**Product**
A hexacopter frame kit: the bare airframe for a small radio-controlled craft with six rotors. It also distributes the battery's power.

**Who needs it**
- Hobby pilots and clubs that build, fly and repair their own craft, and pay for every crash.
- They already own motors, propellers, controllers, flight board and battery.

**What it must fit**
- Six 22-size motors, 28 mm across, with M3 holes on 16 or 19 mm circles, on a 420 mm motor circle
- 203 mm propellers, at least 4 mm between tips
- Flight board up to 50 mm square, M3 holes on a 45 mm square
- Battery: 11.1 V, 170 g, up to 110 x 38 x 30 mm, held by a 20 mm strap and changed without tools
- Six controllers, 12 A each

**Loads and use**
- 7 N thrust per rotor; 900 g flying mass
- 45 N landings on grass: level, drifting, or on one corner
- Battery at least 15 mm off the ground
- The flight board survives a turnover, with its plugs in reach
- The pilot can tell nose from tail in the air

**Limits**
- Frame mass up to 400 g
- Height up to 150 mm; 520 mm across in any direction, without propellers

**Repair**
- Hex keys and small spanners only; ordinary metric screws
- One broken arm comes off without removing the others

**Business**
- 3,000 kits a year
- Works cost up to €25 a kit
- We have an assembly room, printers, a laser and small mills. Suppliers cover mouldings, tube, sheet metal, composites, circuit boards, castings, wiring and hardware.

**Design reasoning**

## What flight and landing ask

- Neighbouring motors on a 420 mm hexagon stand 210 mm apart, so 203.2 mm propellers leave 6.8 mm. The arms must be located closely.
- A motor's 7 N acts 113 mm outside a hub of 97 mm radius: 0.79 N m at each root.
- Landing at 5 g gives 0.9 × 9.81 × 5 = 44 N, taken as 45 N. It may come from below, from the side, or on one end of a skid.
- Six controllers at 12 A draw 72 A.

## An arm that is stiff but flat

| Option | At 7 N | Verdict |
|---|---|---|
| One 1.6 mm laminate plate, 26 mm mean width | 7 × 113³ / (3 × 22,000 × 8.9) = 17 mm droop | Too soft |
| Aluminium tube, 10 x 10 x 1 mm | 0.1 mm; about 16 g | Lightest, but needs hub clamps, a motor plate and another supplier |
| Two plates, 15 mm apart at the root, joined at the neck | About 0.55 mm, an estimate to be tested; about 24 g | Chosen |

The pair works as a truss: the root moment becomes 7 × 113 / 16.6 = 48 N of push and pull in the plates. The space between them holds a controller. The upper plate has a 44.5 x 3.5 mm tie slot, and both have a 9 x 5.5 mm opening for motor leads.

The plates are routed flat and sprung together by 7.5 mm each. Over the 89 mm between clamps, strain is about 3 × 1.6 × 7.5 / 89² = 0.45%, or 100 MPa, against a bending strength near 400 MPa. In line with the neck holes only 17.3 mm of width is left, and 22 N of spring gives 22 × 89 / 2 / (17.3 × 1.6² / 6) = 133 MPa, and more at the holes' edges. They lie level from the neck outwards, so the motor stands upright on 3.2 mm of laminate. The curve shortens each plate by 0.4 mm, so the motor holes sit at 210.4 mm.

The plates are drawn in their free shape. They therefore overlap the hub, the spacers and, at the tips, each other by up to 0.8 mm, and stand 3.7 mm apart at the neck until the nuts close them.

## Two hubs, one of them the wiring

A separate distribution board would add a piece, its mounts and its mass. A soldered harness would add joints in a place that crashes shake. The lower hub already reaches every arm, so it becomes the power board.

Plus runs on top and minus underneath. Each controller has a pair of 5 x 4 mm pads, 2.4 mm apart, at 23.5 mm radius. The battery's plus pad is on top and its minus pad underneath. The plus lead passes down through a hub window, and both leads are tied to a spoke.

Both hubs have 97 mm lobes, a 38 mm bore and eight spokes 15 mm wide. In each hub, three M2.5 screws per arm, in 2.6 mm holes, locate the motor within about 0.8 mm.

## Guarding the board, marking the nose

A formed dome needs a mould and covers the plugs. Two crossed half hoops leave the sides open. They stand over the board's diagonals with a 39.5 mm inside radius, and a 50 mm board's corners reach 35.4 mm.

The 45 N may fall on the crown of one hoop alone, as the halving has 0.3 mm of play. The bending there is about 0.18 × 45 × 43 = 350 N mm, which gives 101 MPa in the 3.6 x 1.6 mm left by the halving.

A forked clip locks each foot. Its M3 screw lies on the 45 mm square, so the flight board's standoffs replace the clip nuts. Red rings on the two front arms mark the nose.

## Keeping the pack off the grass

The pack hangs lengthwise under a tray whose underside is 48.4 mm above the floor. A 30 mm pack leaves 18.4 mm, less the strap. The strap's slots have their inner edges 39 mm apart, so it runs down outside a 38 mm pack. Slots within the pack's width would let it wedge between pack and tray, and a 2 mm strap would then leave only 14.4 mm.

Legs that crossed above the pack would put a 15.4 mm deep beam over it and leave only 3 mm. The legs therefore run fore and aft beside the pack, 46.4 mm apart between faces, and the skids lie across the ends. The price is that a forward drift catches the leading skid broadside.

Each leg has two tongues through both tray and power hub. A 45 N side load at the floor gives 45 × 49.2 / 11.6 / 4 = 48 N per tongue at the hub, and 48 × 11.6 / (8 × 1.6² / 6) = 163 MPa. The skids snap into the legs' forks, and a key frees them.

Each skid touches the ground up to 54 mm from its middle, 30 mm beyond a leg. A 45 N blow on that end pulls 45 × 30 / 48 = 28 N at the far latch. An end at 60 mm would pull 34 N, more than the 31 N I expect the latch to hold without friction.

## One supplier for every flat piece

At 3,000 kits, a €9,000 mould would add €3 a kit in its first year. Routed circuit laminate needs no mould, and the power hub must come from a board shop anyway. This is the main choice made for cost.

| Pieces | Material | Process | What it asks of the shape |
|---|---|---|---|
| Power hub | FR4 with copper | Etched, masked, tinned, routed | Copper kept clear of edges and screws |
| Top hub, tray | FR4, black mask | Drilled, masked, routed | 1.9 mm slots for 1.6 mm plates |
| 12 arm plates | FR4, black mask | Drilled, masked, routed flat | Weave along the arm |
| Legs, skids, clips | FR4, black mask | Routed | Joint corners relieved or rounded for a 1 mm cutter |
| Hoops, rings | FR4, red mask | Routed | Colour without painting |

## Bought hardware

- 18 nylon spacers, M2.5 x 15. A 10 mm screw enters each end by 6.8 mm, and the nylon's grip locks it.
- Four brass pillars, M3 x 10, between power hub and tray.
- Button-head screws in M2.5 and M3, lock nuts, and four plain nuts for the legs.

The kit has no driven axis. The owner's motors bring their own bearings.

## Building and mending it

1. Test the power hub for shorts, then fit pillars and tray.
2. Join each pair of arm plates at the neck, with rings on the front two. Spread the roots and slide in the outer spacers. Screw the arm to the power hub, then add its inner spacer.
3. Build hoops and clips on the top hub. Solder the controllers before this deck goes on, because its inner ring covers their pads.
4. Screw the deck down. Fit the legs with screws driven through the windows of both hubs, then snap on the skids.

Six root screws free one arm, which slides out between the hubs. A new one goes in with the deck lifted, as its sprung root opens wider than the gap between the hubs. Under the two front and two rear arms, the skid is unclipped first, as it lies below the inner screw.

## Check against the brief

| Target | Verdict |
|---|---|
| 420 mm circle, 4 mm between tips | Met: 6.8 mm, or 5.2 mm with both motors 0.8 mm out |
| Motor and flight board patterns | Met: slots span 16 to 19 mm; M3 on a 45 mm square |
| Battery size, strap, tool-free change | Size met: 39.3 mm between tray screw heads, and 127.4 mm between skids. Strap to be tested: it runs straight down past a full-width pack, through slots whose inner edges are 39 mm apart |
| Battery 15 mm off the ground | Met: 48.4 − 30 = 18.4 mm under the pack. A 2 mm strap leaves 16.4 mm below it, but 14.4 mm where it overlaps, so it should overlap beside the pack |
| Six controllers at 12 A | Not shown: the model has the pads' sizes and places, but no copper yet. Its thickness and narrowest width must be worked out for 72 A, then tested for heating |
| 7 N thrust | Root force is low: 48 / (17.3 × 1.6) = 1.7 MPa of push or pull at the neck, besides the bending there. Stiffness, creep of the sprung plates and the seating of the sprung root are to be tested |
| 45 N level or sideways | Sideways 163 MPa at the tongues; to be tested |
| 45 N drifting forwards | 22.5 × 19 / (1.6 × 4.85² / 6) = 68 MPa in each leg's fork, and more at its corners; to be tested |
| 45 N on one corner | To be tested: 28 N pulls at the far latch, which holds an estimated 50 N with friction and 31 N without, but both figures are guesses. The price of the short skids is a stance 108 mm wide, which tips sooner in a sideways drift |
| Turnover | Straight load 101 MPa on one hoop; a slanting blow is to be tested |
| Plugs in reach | Met: open sides, about 55 mm wide between the hoops' feet, beside a 50 mm board |
| Nose visible | To be tested in the air |
| 400 g | Met: the pieces add up to about 357 g, though 7% over my own 334 g budget. The 900 g flying mass is missed: 357 + 170 + 40 + 6 × 60 = 927 g, with the board and rotors estimated. The frame must lose 27 g, or the buyer agree to lighter equipment |
| 150 mm high, 520 mm across | Met: 130 mm; 468 mm from ring to opposite tip |
| Hand tools, metric screws, one arm off alone | Met for the frame, save the soldered power hub: the other arms stay on it, even with the deck lifted. The owner's wiring on that arm must be freed first |
| €25 | Not costed; one laminate supplier, no moulds and standard screws serve it. Laminate, hardware and assembly must be priced before release |

Other trade-offs:

- The skids have 0.3 mm of play and can rock about 2 degrees.
- The leg screws pull the tray against the leg on both sides of a slot, so they are held to 0.25 N m with thread lock.
- Replacing a controller means lifting the deck, and replacing the power hub means stripping the frame. Both also need a soldering iron, which the brief's tools exclude. This stays open: the hub needs plugs, or the buyer must allow the iron.

design.py (build123d, millimetres) builds the pieces and their assembly, and ends with product, the parts list, where each made piece names the folder of its shop programs. Its other words: bodies: what moves as one, the first standing still; joins: how the copies of a body hold; order: each copy with the way it comes from, and how far; show: about six seconds of the product at work; carries: the load of its use; yearly: how many are made in a year; spec: the ratings, loads, sizes and flows of such a product; tools: tool points with their payload.

FILE: design.py
"""Six-arm multirotor frame kit of circuit laminate, 420 mm, with its power distribution in the lower hub.

The kit is the bare frame: motors, propellers, controllers, flight board and battery are the owner's.
"""
import math

from build123d import *


# Laminate
PLATE = 1.6
PLAY = 0.15  # on each side of a plate on edge, which may be 10% over, in a slot that is routed 0.1 under
SLOT = PLATE + 2 * PLAY
CUTTER = 1.0  # smallest router bit, which relieves the corners of joints
LEAD_IN = 0.5
M25_HOLE = 2.6  # drilled close: its three root screws locate an arm within 0.8 at the motor
M3_HOLE = 3.2
HEIGHT, GRAMS = 130, 334

# Rotor stations
ARMS = 6
MOTOR_R = 210
ARM_ANGLES = [360 / ARMS * k for k in range(ARMS)]
RINGED = ARM_ANGLES[4:]  # the two arms at the nose

# Heights
SPACER_LENGTH, SPACER_AF = 15, 5
PILLAR_LENGTH, PILLAR_AF, PILLAR_STUD, PILLAR_THREAD = 10, 5.5, 6, 6
POWER_HUB_Z = 60
SPACER_Z = POWER_HUB_Z + 2 * PLATE
PAD_Z = SPACER_Z + SPACER_LENGTH / 2  # where the two plates of an arm meet
TOP_HUB_Z = SPACER_Z + SPACER_LENGTH + PLATE
DECK_Z = TOP_HUB_Z + PLATE
TRAY_Z = POWER_HUB_Z - PILLAR_LENGTH - PLATE

# Hubs
LOBE_R, LOBE_CORNER, LOBE_CORNER_R = 97, (93.5, 19.3), 2
NOTCH_APEX, NOTCH_R = 51, 14
HUB_BORE = 38
SPOKES, SPOKE_WIDTH = 8, 15
WINDOW_INNER_R, WINDOW_OUTER_R, WINDOW_CORNER_R = 30, 50, 1.5
BOARD_SQUARE = 45  # standard flight board pattern: M3 on a 45 mm square
BOARD_R = BOARD_SQUARE / math.sqrt(2)
DIAGONALS = [45, 135, 225, 315]
SPOKE_SLOT_WIDTH, SPOKE_SLOT_PLAY = 3, 1.1
ROOT_SCREWS = [(72, 0), (90.5, 15), (90.5, -15)]
HEADINGS = [(270, 54), (0, 59.5)]  # angle and radius of the marks for "X" and "+" flight
HEADING_MARK = [(-3.5, 1.2), (0.5, 1.2), (0.5, 2.6), (3.5, 0)]  # half of an arrow

# Solder pads of the power hub: sizes are (radial, across)
BRANCH_PAD_R, BRANCH_PAD_PITCH, BRANCH_PAD = 23.5, 6.4, (5, 4)
BATTERY_PAD_ANGLE, BATTERY_PAD = 180, (59, 13.5)  # plus; minus is its mirror image on the underside
BATTERY_STRIPS, BATTERY_STRIP_PITCH, BATTERY_STRIP = 4, 1.8, (1.4, 9)  # a battery pad is tinned in strips
BATTERY_VOLTS, BRANCH_AMPS = 11.1, 12

# Arm plates: places are (distance from the frame's centre, half width)
ROOT_NOSE, ROOT_NOSE_R = 66.5, 3.5
ARM_EDGE = [((89.5, 20), 4), ((109, 14.3), 70), ((192, 11), 14), ((202, 14.6), 8), ((226.5, 10), 2)]  # each with its corner radius
NECK_X, NECK_Y = 185.5, 8.3
TIE_SLOT_FROM, TIE_SLOT_TO, TIE_SLOT_WIDTH = 102, 146.5, 3.5
LEAD_HOLE_X, LEAD_HOLE = 173.5, (9, 5.5)
MOTOR_BORE = 8.5
MOTOR_PATTERN = (16, 19)  # standard base of a 22-size outrunner: M3 at 16 and 19 mm

# The two plates of an arm are flat leaves that their screws spring, with 22 N at 0.5% strain (100 MPa): they lie level and unbent in the lap
# at the root, curve toward each other by ARM_DROP, and lie together and level from the neck to the tip, so the motor stands upright.
# Laminate can't be formed to that curve. Each plate is drawn flat, as routed, along the curve's mean line and within 2 of it: 0.7 into the hub
# and the spacers and 0.8 into its mate, which it presses on, and 3.7 from its mate at the neck, which the nuts draw shut
ARM_DROP = SPACER_LENGTH / 2
ARM_LEAN, ARM_PIVOT = 3.1, 81  # the mean line, which crosses the root's level in the middle of the lap
TAKE_UP = 0.4  # what the curve takes of a plate's length, so that the motor stands at MOTOR_R when it is sprung
NECK_HOLES = [(NECK_X + TAKE_UP, side * NECK_Y) for side in (1, -1)]
MOTOR_SEAT = (MOTOR_R + TAKE_UP, 0)
NECK_GRIP = 2 * (ARM_DROP + PLATE - (NECK_X + TAKE_UP - ARM_PIVOT) * math.sin(math.radians(ARM_LEAN)))  # over both plates, as they lie flat

# Hoops and their clips
HOOP_OUTER_R, HOOP_INNER_R = 47, 39.5
HOOP_MID_R = (HOOP_OUTER_R + HOOP_INNER_R) / 2
HOOP_Z = DECK_Z + PLATE
HOOP_FOOT = 5.5  # below the arch, through clip and hub
HOOP_TOE_R, HOOP_HEEL_R = 38, 45  # the foot in the hub: its toe lies under the clip, and outside its heel the hoop stands on the deck
HOOP_CATCH_R = 41  # where the clip's fork and the foot's notch end
CATCH_BITE = math.sqrt(SLOT**2 - PLATE**2) / 2  # how far a plate's corners enter the round end of a slot
CLIP_EYE_R, CLIP_TIP_R, CLIP_LEAD_R, CLIP_LENGTH = 4, 3, 0.7, 12
CLIP_TRAVEL = 1  # the clip is pushed home before its nut is tightened, so the hoop doesn't rattle

# Tip rings
RING_OUTER_R, RING_INNER_R, RING_BLEND_R = 31.5, 25.5, 2.5

TRAY_WIDTH, TRAY_LENGTH, TRAY_CORNER_R = 59, 122, 3
TRAY_BAY = (37, 23)  # in each end, between the ears for the legs' screws and tongues
TRAY_WINDOW, TRAY_WINDOW_Y, TRAY_WINDOW_R = (29, 10), 20.5, 2
STRAP_SLOT, STRAP_X = (23, 3), 21  # for a 20 mm battery strap, which runs down outside a 38 mm pack

# Legs: places are (y, z)
LEG_X = 24
LEG_TOE = (70, 11.5)
LEG_SHOULDER, LEG_KNEE, LEG_CROTCH = 59, (69, 32), (22, 33)
LEG_CORNER_R = 2
TONGUE_Y, TONGUE_WIDTH = 52.5, 8  # through both the tray and the power hub, which hold the leg upright between them
LEG_SCREW_Y, LEG_SCREW_DEPTH = 39.5, 9.5  # under the windows of both hubs, where a straight driver reaches
NUT_SEAT, NUT_WINDOW = 3.5, (5.7, 3)
HEAD_RELIEF = (7, 2.5)  # clears a pillar's screw

# The latch in each toe of a leg, which snaps into the skid from behind
LATCH_Y = 55.4  # set back, so that the fork's inner prong is as strong as its outer one when a skid catches on the ground
LATCH_WIDTH, LATCH_ROOT_Z = 3.6, 34
LATCH_ELBOW_R = 1.5
BARB, BARB_Z, BARB_HEIGHT, BARB_LAND, BARB_RAMP = 0.8, 10, 3.5, 0.7, 25
BARB_WINDOW = (2.8, 3.8)  # in the skid; a key pushed through it frees the latch

# Skids: places are (x, z)
SKID_Y = 64.5  # the rear skid mirrors the front one
SKID_TIP, SKID_NOSE, SKID_SHOULDER = 56, (51, 10), (42.5, 17.5)  # short, so that a landing on one end pulls only 28 N at the far latch
SKID_CREST, SKID_FLANK, SKID_SADDLE = (23, 23.5), (18, 21.3), (14.5, 15.5)
SKID_CORNER_R = 1.5
SKID_SLOT_FROM, SKID_SLOT_TO, SKID_SLOT_WIDTH = (36, 10.3), (43.5, 9.3), 2.2
HALVING_Z = 19  # where a leg rests in a skid

# Fasteners: thread: (head diameter, head height, key) to ISO 7380, (across flats, height) to ISO 4032, height with its insert to ISO 10511
BUTTON_HEAD = {2.5: (4.7, 1.4, 1.5), 3: (5.7, 1.65, 2)}
NUT = {2.5: (5, 2), 3: (5.5, 2.4)}
LOCK_NUT = {2.5: 2.75, 3: 4}
FRAME_SCREW = (2.5, 10)  # 2.7 diameters into the nylon, whose grip locks it; 0.2 N m
NECK_SCREW = (2.5, 12)  # through a ring as well; the four necks without one take the frame screw
CLIP_SCREW = (3, 8)  # head under the deck; the owner's flight board stands on four standoffs in place of their nuts
TRAY_SCREW = (3, 6)
LEG_SCREW = (3, 10)  # 0.25 N m in a plain nut, for 420 N, with liquid thread lock


def turned(angle, x, y=0):
    """The point (x, y) turned about the frame's centre."""
    a = math.radians(angle)
    return x * math.cos(a) - y * math.sin(a), x * math.sin(a) + y * math.cos(a)


def corners_at(sketch, *points):
    """The sketch's corner nearest each point."""
    return [sketch.vertices().sort_by_distance((*p, 0))[0] for p in points]


def both_sides(*points):
    return [(side * x, y) for x, y in points for side in (1, -1)]


def halving_slot(depth):
    """A slot for a crossing plate: its relieved floor at the origin, its flared mouth at y = depth."""
    half = SLOT / 2
    with BuildSketch(mode=Mode.PRIVATE) as slot:
        flank = [(half, 0), (half, depth - LEAD_IN), (half + LEAD_IN, depth), (half + LEAD_IN, depth + PLATE)]
        Polygon(*flank, *[(-x, y) for x, y in reversed(flank)], align=None)
        with Locations((0, CUTTER / 2)):
            SlotOverall(SLOT + CUTTER, CUTTER)
    return slot.sketch


def hub_outline(slotted_spokes):
    """Six lobes round a spoked centre; both hubs share it."""
    with BuildSketch() as lobe:
        with BuildLine():
            x, y = LOBE_CORNER
            Polyline((x, y), turned(180 / ARMS, NOTCH_APEX), (0, 0), turned(-180 / ARMS, NOTCH_APEX), (x, -y))
            ThreePointArc((x, -y), (LOBE_R, 0), (x, y))
        make_face()
    with BuildSketch() as windows:
        Circle(WINDOW_OUTER_R)
        Circle(WINDOW_INNER_R, mode=Mode.SUBTRACT)
        with PolarLocations(WINDOW_OUTER_R, SPOKES):
            Rectangle(WINDOW_OUTER_R, SPOKE_WIDTH, mode=Mode.SUBTRACT)
        fillet(windows.vertices(), WINDOW_CORNER_R)
    with BuildSketch() as hub:
        with PolarLocations(0, ARMS):
            add(lobe.sketch)
        fillet(corners_at(hub, *[turned(a + 180 / ARMS, NOTCH_APEX) for a in ARM_ANGLES]), NOTCH_R)
        fillet(corners_at(hub, *[turned(a, x, side * y) for a in ARM_ANGLES for side in (1, -1)]), LOBE_CORNER_R)
        Circle(HUB_BORE / 2, mode=Mode.SUBTRACT)
        add(windows.sketch, mode=Mode.SUBTRACT)
        with PolarLocations(HOOP_MID_R, slotted_spokes):
            SlotOverall(HOOP_OUTER_R - HOOP_INNER_R + SPOKE_SLOT_PLAY, SPOKE_SLOT_WIDTH, mode=Mode.SUBTRACT)
        with PolarLocations(BOARD_R, SPOKES):
            Circle(M3_HOLE / 2, mode=Mode.SUBTRACT)
        with Locations(*[turned(a, *p) for a in ARM_ANGLES for p in ROOT_SCREWS]):
            Circle(M25_HOLE / 2, mode=Mode.SUBTRACT)
    return hub.sketch


def make_top_hub():
    """The deck for the flight board. Its diagonal spokes have a mortise for a hoop's foot in place of the slot."""
    outline = hub_outline(SPOKES - len(DIAGONALS))
    with BuildPart() as hub:
        with BuildSketch():
            add(outline)
            with PolarLocations((HOOP_TOE_R + HOOP_HEEL_R) / 2, len(DIAGONALS), start_angle=DIAGONALS[0]):
                SlotCenterToCenter(HOOP_HEEL_R - HOOP_TOE_R + 2 * (PLAY - CATCH_BITE), SLOT, mode=Mode.SUBTRACT)
        extrude(amount=PLATE)
    return hub.part


def make_power_hub():
    """The bare power distribution board, with a slot for each tongue of the legs."""
    outline = hub_outline(SPOKES)
    with BuildPart() as hub:
        with BuildSketch():
            add(outline)
            with GridLocations(2 * LEG_X, 2 * TONGUE_Y, 2, 2):
                SlotCenterToCenter(TONGUE_WIDTH, SLOT, rotation=90, mode=Mode.SUBTRACT)
        extrude(amount=PLATE)
    return hub.part


def arm_outline(slotted):
    """An arm plate, flat, with the weave along it. Its origin is the frame's centre."""
    edge = [((x + TAKE_UP if x > NECK_X else x, y), r) for (x, y), r in ARM_EDGE]
    rounds = [((ROOT_NOSE, 0), ROOT_NOSE_R), *[((x, -y), r) for (x, y), r in edge], *reversed(edge)]
    near, far = MOTOR_PATTERN
    with BuildSketch() as arm:
        Polygon(*[p for p, _ in rounds], align=None)
        for point, radius in rounds:
            fillet(corners_at(arm, point), radius)
        with Locations(*ROOT_SCREWS, *NECK_HOLES):
            Circle(M25_HOLE / 2, mode=Mode.SUBTRACT)
        if slotted:
            with Locations(((TIE_SLOT_FROM + TIE_SLOT_TO) / 2, 0)):
                SlotOverall(TIE_SLOT_TO - TIE_SLOT_FROM, TIE_SLOT_WIDTH, mode=Mode.SUBTRACT)
        with Locations((LEAD_HOLE_X + TAKE_UP, 0)):
            SlotOverall(*LEAD_HOLE, mode=Mode.SUBTRACT)
        with Locations(MOTOR_SEAT):
            Circle(MOTOR_BORE / 2, mode=Mode.SUBTRACT)
            with PolarLocations((near + far) / 4, 4, start_angle=45):
                SlotCenterToCenter((far - near) / 2, M3_HOLE, mode=Mode.SUBTRACT)
    return arm.sketch


def make_upper_arm():
    outline = arm_outline(slotted=True)
    with BuildPart() as arm:
        extrude(outline, amount=PLATE)
    return arm.part


def make_lower_arm():
    """Rises from the power hub to the upper plate, and doubles the motor's pad."""
    outline = arm_outline(slotted=False)
    with BuildPart() as arm:
        extrude(outline, amount=PLATE)
    return arm.part


def hoop_outline(slot_from_above):
    """A half circle, halved at the crown. Each foot has a shoulder that stands on the deck, and a notch for its clip."""
    band = HOOP_OUTER_R - HOOP_INNER_R
    slot = halving_slot(band / 2 + PLAY)
    with BuildSketch() as hoop:
        Circle(HOOP_OUTER_R)
        Circle(HOOP_INNER_R, mode=Mode.SUBTRACT)
        Rectangle(2 * HOOP_OUTER_R, HOOP_OUTER_R, align=(Align.CENTER, Align.MIN), mode=Mode.INTERSECT)
        with Locations(*both_sides((HOOP_MID_R, -PLATE / 2))):
            Rectangle(band, PLATE)
        with Locations(*both_sides(((HOOP_TOE_R + HOOP_HEEL_R) / 2, -PLATE))):
            Rectangle(HOOP_HEEL_R - HOOP_TOE_R, HOOP_FOOT - PLATE, align=(Align.CENTER, Align.MAX))
        chamfer(hoop.vertices().group_by(Axis.Y)[0], LEAD_IN)
        with Locations(*both_sides((HOOP_HEEL_R, -PLATE - CUTTER / 2))):
            Circle(CUTTER / 2, mode=Mode.SUBTRACT)
        with Locations((0, -PLATE / 2)):
            SlotCenterToCenter(2 * (HOOP_CATCH_R - CATCH_BITE), SLOT, mode=Mode.SUBTRACT)
        chamfer(corners_at(hoop, *both_sides((HOOP_INNER_R, PLAY), (HOOP_TOE_R, -PLATE - PLAY))), LEAD_IN)
        with Locations(Location((0, HOOP_MID_R - PLAY)) if slot_from_above else Location((0, HOOP_MID_R + PLAY), 180)):
            add(slot, mode=Mode.SUBTRACT)
    return hoop.sketch


def make_lower_hoop():
    outline = hoop_outline(slot_from_above=True)
    with BuildPart() as hoop:
        extrude(outline, amount=PLATE)
    return hoop.part


def make_upper_hoop():
    outline = hoop_outline(slot_from_above=False)
    with BuildPart() as hoop:
        extrude(outline, amount=PLATE)
    return hoop.part


def make_hoop_clip():
    """Its fork straddles a hoop's foot and enters the notch, so the foot can't leave the hub."""
    taper = math.degrees(math.acos((CLIP_EYE_R - CLIP_TIP_R) / CLIP_LENGTH))
    (x0, y0), (x1, y1) = turned(taper, CLIP_EYE_R), turned(taper, CLIP_TIP_R)
    x1 += CLIP_LENGTH
    with BuildPart() as clip:
        with BuildSketch() as fork:
            with BuildLine():
                ThreePointArc((x0, y0), (-CLIP_EYE_R, 0), (x0, -y0))
                Line((x0, -y0), (x1, -y1))
                ThreePointArc((x1, -y1), (CLIP_LENGTH + CLIP_TIP_R, 0), (x1, y1))
                Line((x1, y1), (x0, y0))
            make_face()
            SlotCenterToCenter(CLIP_TRAVEL, M3_HOLE, mode=Mode.SUBTRACT)
            with Locations((HOOP_CATCH_R + CATCH_BITE - BOARD_R + CLIP_LENGTH / 2, 0)):
                SlotCenterToCenter(CLIP_LENGTH, SLOT, mode=Mode.SUBTRACT)
            fillet(fork.vertices().group_by(Axis.X)[-1], CLIP_LEAD_R)
        extrude(amount=PLATE)
    return clip.part


def make_tip_ring():
    """An open ring round the motor's axis, with an eye for each neck screw."""
    x, y = NECK_X - MOTOR_R, NECK_Y
    reach = math.hypot(x, y)
    eye_r = RING_OUTER_R - reach
    eye_at = math.degrees(math.atan2(y, x))
    blend = RING_INNER_R - RING_BLEND_R
    blend_at = eye_at - math.degrees(math.acos((reach**2 + blend**2 - (eye_r + RING_BLEND_R) ** 2) / (2 * reach * blend)))
    eye = Vector(x, y)
    waist = eye + (Vector(turned(blend_at, blend)) - eye).normalized() * eye_r
    with BuildPart() as ring:
        with BuildSketch():
            with BuildLine():
                outside = CenterArc((0, 0), RING_OUTER_R, 0, eye_at)
                round_eye = TangentArc(outside @ 1, waist, tangent=outside % 1)
                inside = CenterArc((0, 0), RING_INNER_R, 0, blend_at)
                TangentArc(waist, inside @ 1, tangent=round_eye % 1)
                mirror(about=Plane.XZ)
            make_face()
            with Locations((x, y), (x, -y)):
                Circle(M25_HOLE / 2, mode=Mode.SUBTRACT)
        extrude(amount=PLATE)
    return ring.part


def make_battery_tray():
    """Hangs on the pillars and carries the legs; the pack is strapped under it, between them."""
    with BuildPart() as tray:
        with BuildSketch() as plate:
            Rectangle(TRAY_WIDTH, TRAY_LENGTH)
            with GridLocations(0, TRAY_LENGTH, 1, 2):
                Rectangle(TRAY_BAY[0], 2 * TRAY_BAY[1], mode=Mode.SUBTRACT)
            fillet(plate.vertices(), TRAY_CORNER_R)
            with GridLocations(0, 2 * TRAY_WINDOW_Y, 1, 2):
                RectangleRounded(*TRAY_WINDOW, TRAY_WINDOW_R, mode=Mode.SUBTRACT)
            with GridLocations(2 * STRAP_X, 0, 2, 1):
                SlotOverall(*STRAP_SLOT, rotation=90, mode=Mode.SUBTRACT)
            with GridLocations(2 * LEG_X, 2 * TONGUE_Y, 2, 2):
                SlotCenterToCenter(TONGUE_WIDTH, SLOT, rotation=90, mode=Mode.SUBTRACT)
            with GridLocations(BOARD_SQUARE, BOARD_SQUARE, 2, 2):
                Circle(M3_HOLE / 2, mode=Mode.SUBTRACT)
            with GridLocations(2 * LEG_X, 2 * LEG_SCREW_Y, 2, 2):
                Circle(M3_HOLE / 2, mode=Mode.SUBTRACT)
        extrude(amount=PLATE)
    return tray.part


def make_leg():
    """An arch, drawn up to the tray by two screws whose nuts lie in its windows, with a fork and a latch for each skid. Its y is the height above the floor."""
    toe_z = LEG_TOE[1]
    back, front, tip = LATCH_Y - LATCH_WIDTH / 2, LATCH_Y + LATCH_WIDTH / 2, SKID_Y - PLATE / 2 + BARB
    sole, ramp = BARB_Z - BARB_HEIGHT, (BARB_HEIGHT - BARB_LAND) * math.tan(math.radians(BARB_RAMP))
    slot = halving_slot(HALVING_Z - toe_z)
    with BuildPart() as leg:
        with BuildSketch() as arch:
            with BuildLine():
                Line((0, TRAY_Z), (LEG_SHOULDER, TRAY_Z))
                ThreePointArc((LEG_SHOULDER, TRAY_Z), LEG_KNEE, LEG_TOE)
                Polyline(LEG_TOE, (front, toe_z), (front, BARB_Z), (tip, BARB_Z), (tip, BARB_Z - BARB_LAND), (tip - ramp, sole), (back, sole), (back, toe_z))
                TangentArc(LEG_CROTCH, (back, toe_z), tangent=(1, 0))
                Line(LEG_CROTCH, (0, LEG_CROTCH[1]))
                mirror(about=Plane.YZ)
            make_face()
            with Locations(*both_sides((LATCH_Y, (LATCH_ROOT_Z + BARB_Z) / 2))), GridLocations(LATCH_WIDTH + CUTTER, 0, 2, 1):
                SlotOverall(LATCH_ROOT_Z - BARB_Z, CUTTER, rotation=90, mode=Mode.SUBTRACT)
            fillet(corners_at(arch, *both_sides(LEG_TOE, (back, sole))), LEG_CORNER_R)
            fillet(corners_at(arch, *both_sides((front, BARB_Z))), LATCH_ELBOW_R)
            fillet(corners_at(arch, *both_sides((back - CUTTER, toe_z + CUTTER))), CUTTER / 2)
            with Locations(*both_sides((TONGUE_Y, TRAY_Z))):
                Rectangle(TONGUE_WIDTH, POWER_HUB_Z + PLATE - TRAY_Z, align=(Align.CENTER, Align.MIN))
            chamfer(arch.vertices().group_by(Axis.Y)[-1], LEAD_IN)
            with Locations(*both_sides((TONGUE_Y, TRAY_Z))), GridLocations(TONGUE_WIDTH + CUTTER, 0, 2, 1):
                Circle(CUTTER / 2, mode=Mode.SUBTRACT)
            with Locations(*both_sides((BOARD_SQUARE / 2, TRAY_Z))):
                RectangleRounded(HEAD_RELIEF[0], 2 * HEAD_RELIEF[1], CUTTER, mode=Mode.SUBTRACT)
            with Locations(*both_sides((LEG_SCREW_Y, TRAY_Z))):
                SlotOverall(2 * LEG_SCREW_DEPTH, M3_HOLE, rotation=90, mode=Mode.SUBTRACT)
            with Locations(*both_sides((LEG_SCREW_Y, TRAY_Z - NUT_SEAT))):
                RectangleRounded(*NUT_WINDOW, CUTTER / 2, align=(Align.CENTER, Align.MAX), mode=Mode.SUBTRACT)
                with Locations((0, -CUTTER / 2)):
                    SlotOverall(NUT_WINDOW[0] + CUTTER, CUTTER, mode=Mode.SUBTRACT)
            with Locations(*[Location(p, 180) for p in both_sides((SKID_Y, HALVING_Z))]):
                add(slot, mode=Mode.SUBTRACT)
        extrude(amount=PLATE)
    return leg.part


def make_skid():
    """An upright runner, with a crest where each leg crosses it and a window for that leg's latch."""
    slot = halving_slot(SKID_CREST[1] - HALVING_Z)
    start, end = Vector(SKID_SLOT_FROM), Vector(SKID_SLOT_TO)
    with BuildPart() as skid:
        with BuildSketch() as runner:
            with BuildLine():
                Line((0, 0), (SKID_TIP, 0))
                ThreePointArc((SKID_TIP, 0), SKID_NOSE, SKID_SHOULDER)
                Line(SKID_SHOULDER, SKID_CREST)
                ThreePointArc(SKID_CREST, SKID_FLANK, SKID_SADDLE)
                Line(SKID_SADDLE, (0, SKID_SADDLE[1]))
                mirror(about=Plane.YZ)
            make_face()
            fillet(corners_at(runner, *both_sides((SKID_TIP, 0), SKID_SHOULDER, SKID_SADDLE)), SKID_CORNER_R)
            for middle, point in zip(both_sides(tuple((start + end) / 2)[:2]), both_sides(SKID_SLOT_TO)):
                SlotCenterPoint(middle, point, SKID_SLOT_WIDTH, mode=Mode.SUBTRACT)
            with Locations(*both_sides((LEG_X, HALVING_Z))):
                add(slot, mode=Mode.SUBTRACT)
            with Locations(*both_sides((LEG_X, BARB_Z + PLAY))):
                RectangleRounded(*BARB_WINDOW, CUTTER / 2, align=(Align.CENTER, Align.MAX), mode=Mode.SUBTRACT)
        extrude(amount=PLATE)
    return skid.part


def make_spacer():
    with BuildPart() as spacer:
        with BuildSketch():
            RegularPolygon(SPACER_AF / 2, 6, major_radius=False)
            Circle(FRAME_SCREW[0] / 2, mode=Mode.SUBTRACT)
        extrude(amount=SPACER_LENGTH)
    return spacer.part


def make_pillar():
    thread = TRAY_SCREW[0]
    with BuildPart() as pillar:
        with BuildSketch():
            RegularPolygon(PILLAR_AF / 2, 6, major_radius=False)
        extrude(amount=PILLAR_LENGTH)
        Cylinder(thread / 2, PILLAR_LENGTH + PILLAR_STUD, align=(Align.CENTER, Align.CENTER, Align.MIN))
        chamfer(pillar.edges().sort_by(Axis.Z)[-1], thread / 10)
        Cylinder(thread / 2, PILLAR_THREAD, align=(Align.CENTER, Align.CENTER, Align.MIN), mode=Mode.SUBTRACT)
    return pillar.part


def button_screw(thread, length):
    """ISO 7380, with its hexagon socket."""
    across, high, key = BUTTON_HEAD[thread]
    point, rim, crown = thread / 8, high / 6, 0.6 * key
    with BuildPart() as screw:
        with BuildSketch(Plane.XZ):
            with BuildLine():
                Polyline((crown, high), (0, high), (0, -length), (thread / 2 - point, -length), (thread / 2, point - length), (thread / 2, 0), (across / 2, 0), (across / 2, rim))
                RadiusArc((across / 2, rim), (crown, high), -0.55 * across)
            make_face()
        revolve(axis=Axis.Z)
        with BuildSketch(Plane.XY.offset(high)):
            RegularPolygon(key / 2, 6, major_radius=False)
        extrude(amount=-0.7 * high, mode=Mode.SUBTRACT)
    return screw.part


def hex_nut(thread, locking):
    """ISO 4032, or ISO 10511 with its nylon insert."""
    flats, hexagon = NUT[thread]
    with BuildPart() as nut:
        with BuildSketch():
            RegularPolygon(flats / 2, 6, major_radius=False)
        extrude(amount=hexagon)
        if locking:
            with Locations((0, 0, hexagon)):
                Cone(0.47 * flats, 0.4 * flats, LOCK_NUT[thread] - hexagon, align=(Align.CENTER, Align.CENTER, Align.MIN))
        Cylinder(thread / 2, 2 * LOCK_NUT[thread], mode=Mode.SUBTRACT)
    return nut.part


def make_frame_screw():
    return button_screw(*FRAME_SCREW)


def make_neck_screw():
    return button_screw(*NECK_SCREW)


def make_clip_screw():
    return button_screw(*CLIP_SCREW)


def make_tray_screw():
    return button_screw(*TRAY_SCREW)


def make_leg_screw():
    return button_screw(*LEG_SCREW)


def make_neck_nut():
    return hex_nut(NECK_SCREW[0], locking=True)


def make_hub_nut():
    return hex_nut(TRAY_SCREW[0], locking=True)


def make_clip_nut():
    return hex_nut(CLIP_SCREW[0], locking=True)


def make_leg_nut():
    return hex_nut(LEG_SCREW[0], locking=False)


OVER = Rotation(180, 0, 0)
ROOTS = [turned(a, *p) for a in ARM_ANGLES for p in ROOT_SCREWS]
PLAIN = [a for a in ARM_ANGLES if a not in RINGED]
SQUARE = [turned(a, BOARD_R) for a in DIAGONALS]
LEG_SCREWS = [(x, y) for x in (LEG_X, -LEG_X) for y in (LEG_SCREW_Y, -LEG_SCREW_Y)]


def on_edge(x, y, z, angle):
    """Stands a plate upright about its middle plane, with its x along that angle."""
    return Location((x, y, z), (0, 0, angle)) * Rotation(90, 0, 0) * Location((0, 0, -PLATE / 2))


def on_arm(angle, x=0, y=0, z=0, lower=False):
    """A place on the upper plate of the arm at that angle, or on the lower one, which lies turned over."""
    leaning = Location((ARM_PIVOT, 0, ARM_DROP + PLATE / 2), (0, ARM_LEAN, 0)) * Location((x - ARM_PIVOT, y, z - PLATE / 2))
    return Location((0, 0, PAD_Z), (0, 0, angle)) * (OVER * leaning if lower else leaning)


if __name__ == "__main__":
    lower_arm, upper_arm = make_lower_arm(), make_upper_arm()
    clip, ring, leg, skid = make_hoop_clip(), make_tip_ring(), make_leg(), make_skid()
    spacer, pillar = make_spacer(), make_pillar()
    neck_nut, hub_nut, clip_nut, leg_nut = make_neck_nut(), make_hub_nut(), make_clip_nut(), make_leg_nut()
    frame_screw, neck_screw = make_frame_screw(), make_neck_screw()
    clip_screw, tray_screw, leg_screw = make_clip_screw(), make_tray_screw(), make_leg_screw()
    assembly = Compound(children=[
        Location((0, 0, POWER_HUB_Z)) * make_power_hub(),  # Power hub
        Location((0, 0, TOP_HUB_Z)) * make_top_hub(),  # Top hub
        *[on_arm(a, lower=True) * lower_arm for a in ARM_ANGLES],  # Lower arm
        *[on_arm(a) * upper_arm for a in ARM_ANGLES],  # Upper arm
        *[Location((*p, SPACER_Z)) * spacer for p in ROOTS],  # Spacer
        *[Location((*p, POWER_HUB_Z)) * OVER * frame_screw for p in ROOTS],  # Frame screw
        *[Location((*p, DECK_Z)) * frame_screw for p in ROOTS],  # Frame screw
        *[on_arm(a, *p, PLATE) * frame_screw for a in PLAIN for p in NECK_HOLES],  # Frame screw
        *[on_arm(a, *p, 2 * PLATE) * neck_screw for a in RINGED for p in NECK_HOLES],  # Neck screw
        *[on_arm(a, *p, PLATE - NECK_GRIP) * OVER * neck_nut for a in ARM_ANGLES for p in NECK_HOLES],  # Neck nut
        *[on_arm(a, *MOTOR_SEAT, PLATE) * ring for a in RINGED],  # Tip ring
        on_edge(0, 0, HOOP_Z, DIAGONALS[0]) * make_lower_hoop(),  # Lower hoop
        on_edge(0, 0, HOOP_Z, DIAGONALS[1]) * make_upper_hoop(),  # Upper hoop
        *[Location((*p, DECK_Z), (0, 0, a)) * clip for p, a in zip(SQUARE, DIAGONALS)],  # Hoop clip
        *[Location((*p, TOP_HUB_Z)) * OVER * clip_screw for p in SQUARE],  # Clip screw
        *[Location((*p, DECK_Z + PLATE)) * clip_nut for p in SQUARE],  # Clip nut
        Location((0, 0, TRAY_Z)) * make_battery_tray(),  # Battery tray
        *[Location((*p, TRAY_Z + PLATE)) * pillar for p in SQUARE],  # Pillar
        *[Location((*p, TRAY_Z)) * OVER * tray_screw for p in SQUARE],  # Tray screw
        *[Location((*p, POWER_HUB_Z + PLATE)) * hub_nut for p in SQUARE],  # Hub nut
        *[on_edge(x, 0, 0, 90) * leg for x in (LEG_X, -LEG_X)],  # Leg
        *[Location((*p, TRAY_Z + PLATE)) * leg_screw for p in LEG_SCREWS],  # Leg screw
        *[Location((*p, TRAY_Z - NUT_SEAT)) * OVER * leg_nut for p in LEG_SCREWS],  # Leg nut
        *[on_edge(0, y, 0, 0) * skid for y in (-SKID_Y, SKID_Y)],  # Skid
    ])


def copies(name, first, last):
    return [f"{name}-{k}" for k in range(first, last + 1)]


def thread(male, d, pitch, start, end):
    return {"male": male, "d": d, "pitch": pitch, "from": [0, 0, start], "to": [0, 0, end]}


def screw(d, length):
    return {"bought": f"ISO7380 M{d}x{length}", "finish": "blackened steel"}


def board(folder, colour):
    return {"folder": folder, "material": "FR4", "finish": colour}


def leaf(folder):
    """An arm plate: 1.6 thick, made flat, and sprung by ARM_DROP when it is fitted."""
    return {**board(folder, BLACK), "flexible": True}


def arm_steps(k, angle):
    """Builds one arm and screws it to the power hub.

    The two plates lie flat on each other while the neck screws go in. Their roots are then spread, with 5 N, and pinch the two outer spacers.
    The arm stays in the gripper until its two outer screws are in; the inner spacer follows. The hubs' screws pull the roots level.
    """
    inward, square = [*turned(angle, -1), 0], on_arm(angle).z_axis.direction
    ring = RINGED.index(angle) + 1 if angle in RINGED else 0
    neck_screws = copies("Neck screw", 2 * ring - 1, 2 * ring) if ring else copies("Frame screw", 2 * len(ROOTS) + 2 * k - 1, 2 * len(ROOTS) + 2 * k)
    return [
        {"group": f"arm {k}", "steps": [
            {"put": [f"Lower arm-{k}"]},
            {"put": [f"Upper arm-{k}"], "from": ABOVE, "travel": 20},
            *([{"put": [f"Tip ring-{ring}"], "from": ABOVE, "travel": 15}] if ring else []),
            {"put": neck_screws, "from": list(square), "travel": 15},
            {"put": copies("Neck nut", 2 * k - 1, 2 * k), "from": list(-square), "travel": 15},
            {"put": copies("Spacer", 3 * k - 1, 3 * k), "from": inward, "travel": 30}]},
        {"put": [f"@arm {k}"], "from": ABOVE, "travel": 25},
        {"put": copies("Frame screw", 3 * k - 1, 3 * k), "from": BELOW, "travel": 15},
        {"put": [f"Spacer-{3 * k - 2}"], "path": [[*turned(angle, -15), 0], [0, 0, 25]]},
        {"put": [f"Frame screw-{3 * k - 2}"], "from": BELOW, "travel": 15},
    ]


BLACK, RED = "#141416 plastic", "#b4101e plastic"  # solder mask, over pale routed edges
ABOVE, BELOW = [0, 0, 1], [0, 0, -1]
BATTERY_KG, BOARD_KG, ROTOR_KG = 0.17, 0.04, 0.06  # estimates of the owner's equipment, for 900 g in flight
THRUST, LANDING = 7, 45
PADS = [(f"Upper arm-{k + 1}", list(on_arm(a, *MOTOR_SEAT, PLATE).position)) for k, a in enumerate(ARM_ANGLES)]
CARRIERS = [("Battery tray-1", [0, 0, TRAY_Z], BATTERY_KG), ("Top hub-1", [0, 0, DECK_Z], BOARD_KG), *[(arm, at, ROTOR_KG) for arm, at in PADS]]

# Supply: the owner's 7.4 to 11.1 V pack, on a lead that is soldered to the power hub's battery pads: plus on top, minus underneath.
# Plus goes down through the window beside its pad, clear of the minus copper, and both wires are tied to the slot of the spoke between the pads.
product = {
    "name": "Hexacopter frame kit, 420 mm, with integrated power board",
    "yearly": 3000,  # an estimate
    "pieces": {
        "Power hub": board("power_hub", BLACK),
        "Top hub": board("top_hub", BLACK),
        "Upper arm": leaf("upper_arm"),
        "Lower arm": leaf("lower_arm"),
        "Lower hoop": board("lower_hoop", RED),
        "Upper hoop": board("upper_hoop", RED),
        "Hoop clip": board("hoop_clip", BLACK),
        "Tip ring": board("tip_ring", RED),
        "Battery tray": board("battery_tray", BLACK),
        "Leg": board("leg", BLACK),
        "Skid": board("skid", BLACK),
        "Spacer": {"bought": "nylon hex spacer M2.5 x 15, tapped through", "material": "PA6", "finish": "white plastic", "grams": 0.3,
                   "threads": [thread(False, 2.5, 0.45, 0, SPACER_LENGTH)]},
        "Pillar": {"bought": "brass hex standoff M3 x 10 + 6, male-female", "material": "brass C360", "finish": "brass", "grams": 2.1,
                   "threads": [thread(False, 3, 0.5, 0, PILLAR_THREAD), thread(True, 3, 0.5, PILLAR_LENGTH, PILLAR_LENGTH + PILLAR_STUD)]},
        "Frame screw": screw(*FRAME_SCREW),
        "Neck screw": screw(*NECK_SCREW),
        "Clip screw": screw(*CLIP_SCREW),
        "Tray screw": screw(*TRAY_SCREW),  # bought with a locking patch on the thread
        "Leg screw": screw(*LEG_SCREW),
        "Neck nut": {"bought": "ISO10511 M2.5", "finish": "zinc steel"},
        "Hub nut": {"bought": "ISO10511 M3", "finish": "zinc steel"},
        "Clip nut": {"bought": "ISO10511 M3", "finish": "blackened steel"},
        "Leg nut": {"bought": "ISO4032 M3", "finish": "zinc steel"},
    },
    "bodies": {"frame": ["Power hub-1"]},
    "joins": [[runner, arch, "snap"] for runner in copies("Skid", 1, 2) for arch in copies("Leg", 1, 2)],
    "order": [
        {"put": ["Power hub-1"]},
        {"put": copies("Pillar", 1, 4), "from": BELOW, "travel": 15},
        {"put": copies("Hub nut", 1, 4), "from": ABOVE, "travel": 20},
        {"put": ["Battery tray-1"], "from": BELOW, "travel": 15},
        {"put": copies("Tray screw", 1, 4), "from": BELOW, "travel": 15},
        *[step for k, a in enumerate(ARM_ANGLES, 1) for step in arm_steps(k, a)],
        {"group": "deck", "steps": [
            {"put": ["Top hub-1"]},
            {"put": ["Lower hoop-1"], "from": ABOVE, "travel": 15},
            {"put": ["Upper hoop-1"], "from": ABOVE, "travel": 55},
            *[{"put": [name], "path": [[*turned(a, -CLIP_LENGTH), 0], [0, 0, 6], [*turned(a + 45, 80), 0]]} for name, a in zip(copies("Hoop clip", 1, 4), DIAGONALS)],
            {"put": copies("Clip screw", 1, 4), "from": BELOW, "travel": 15},
            {"put": copies("Clip nut", 1, 4), "from": ABOVE, "travel": 8}]},
        {"put": ["@deck"], "from": ABOVE, "travel": 20},
        {"put": copies("Frame screw", 19, 36), "from": ABOVE, "travel": 15},
        {"put": copies("Leg", 1, 2), "from": BELOW, "travel": 20},
        {"put": copies("Leg nut", 1, 2), "from": [1, 0, 0], "travel": 15},
        {"put": copies("Leg nut", 3, 4), "from": [-1, 0, 0], "travel": 15},
        {"put": copies("Leg screw", 1, 4), "from": ABOVE, "travel": 95},
        {"put": copies("Skid", 1, 2), "from": BELOW, "travel": 20},
    ],
    "tools": [{"on": copy, "at": at, "payload_kg": kg} for copy, at, kg in CARRIERS],
    "carries": [{"on": [copy], "newtons": 9.81 * kg} for copy, _, kg in CARRIERS],
    "show": [{"move": {}, "seconds": 6}],
    "spec": {
        "grams": GRAMS,
        "size": [None, None, HEIGHT],
        "volts": BATTERY_VOLTS,
        "mates": [*[["Upper arm-1", f"PCD {d}"] for d in MOTOR_PATTERN], ["Top hub-1", f"holes {BOARD_SQUARE}"]],
        "loads": [*[{"on": arm, "newtons": THRUST, "way": ABOVE, "at": at} for arm, at in PADS],
                  {"on": "Top hub-1", "newtons": LANDING, "way": BELOW}],  # the whole aircraft's landing load, put on the hub
    },
}
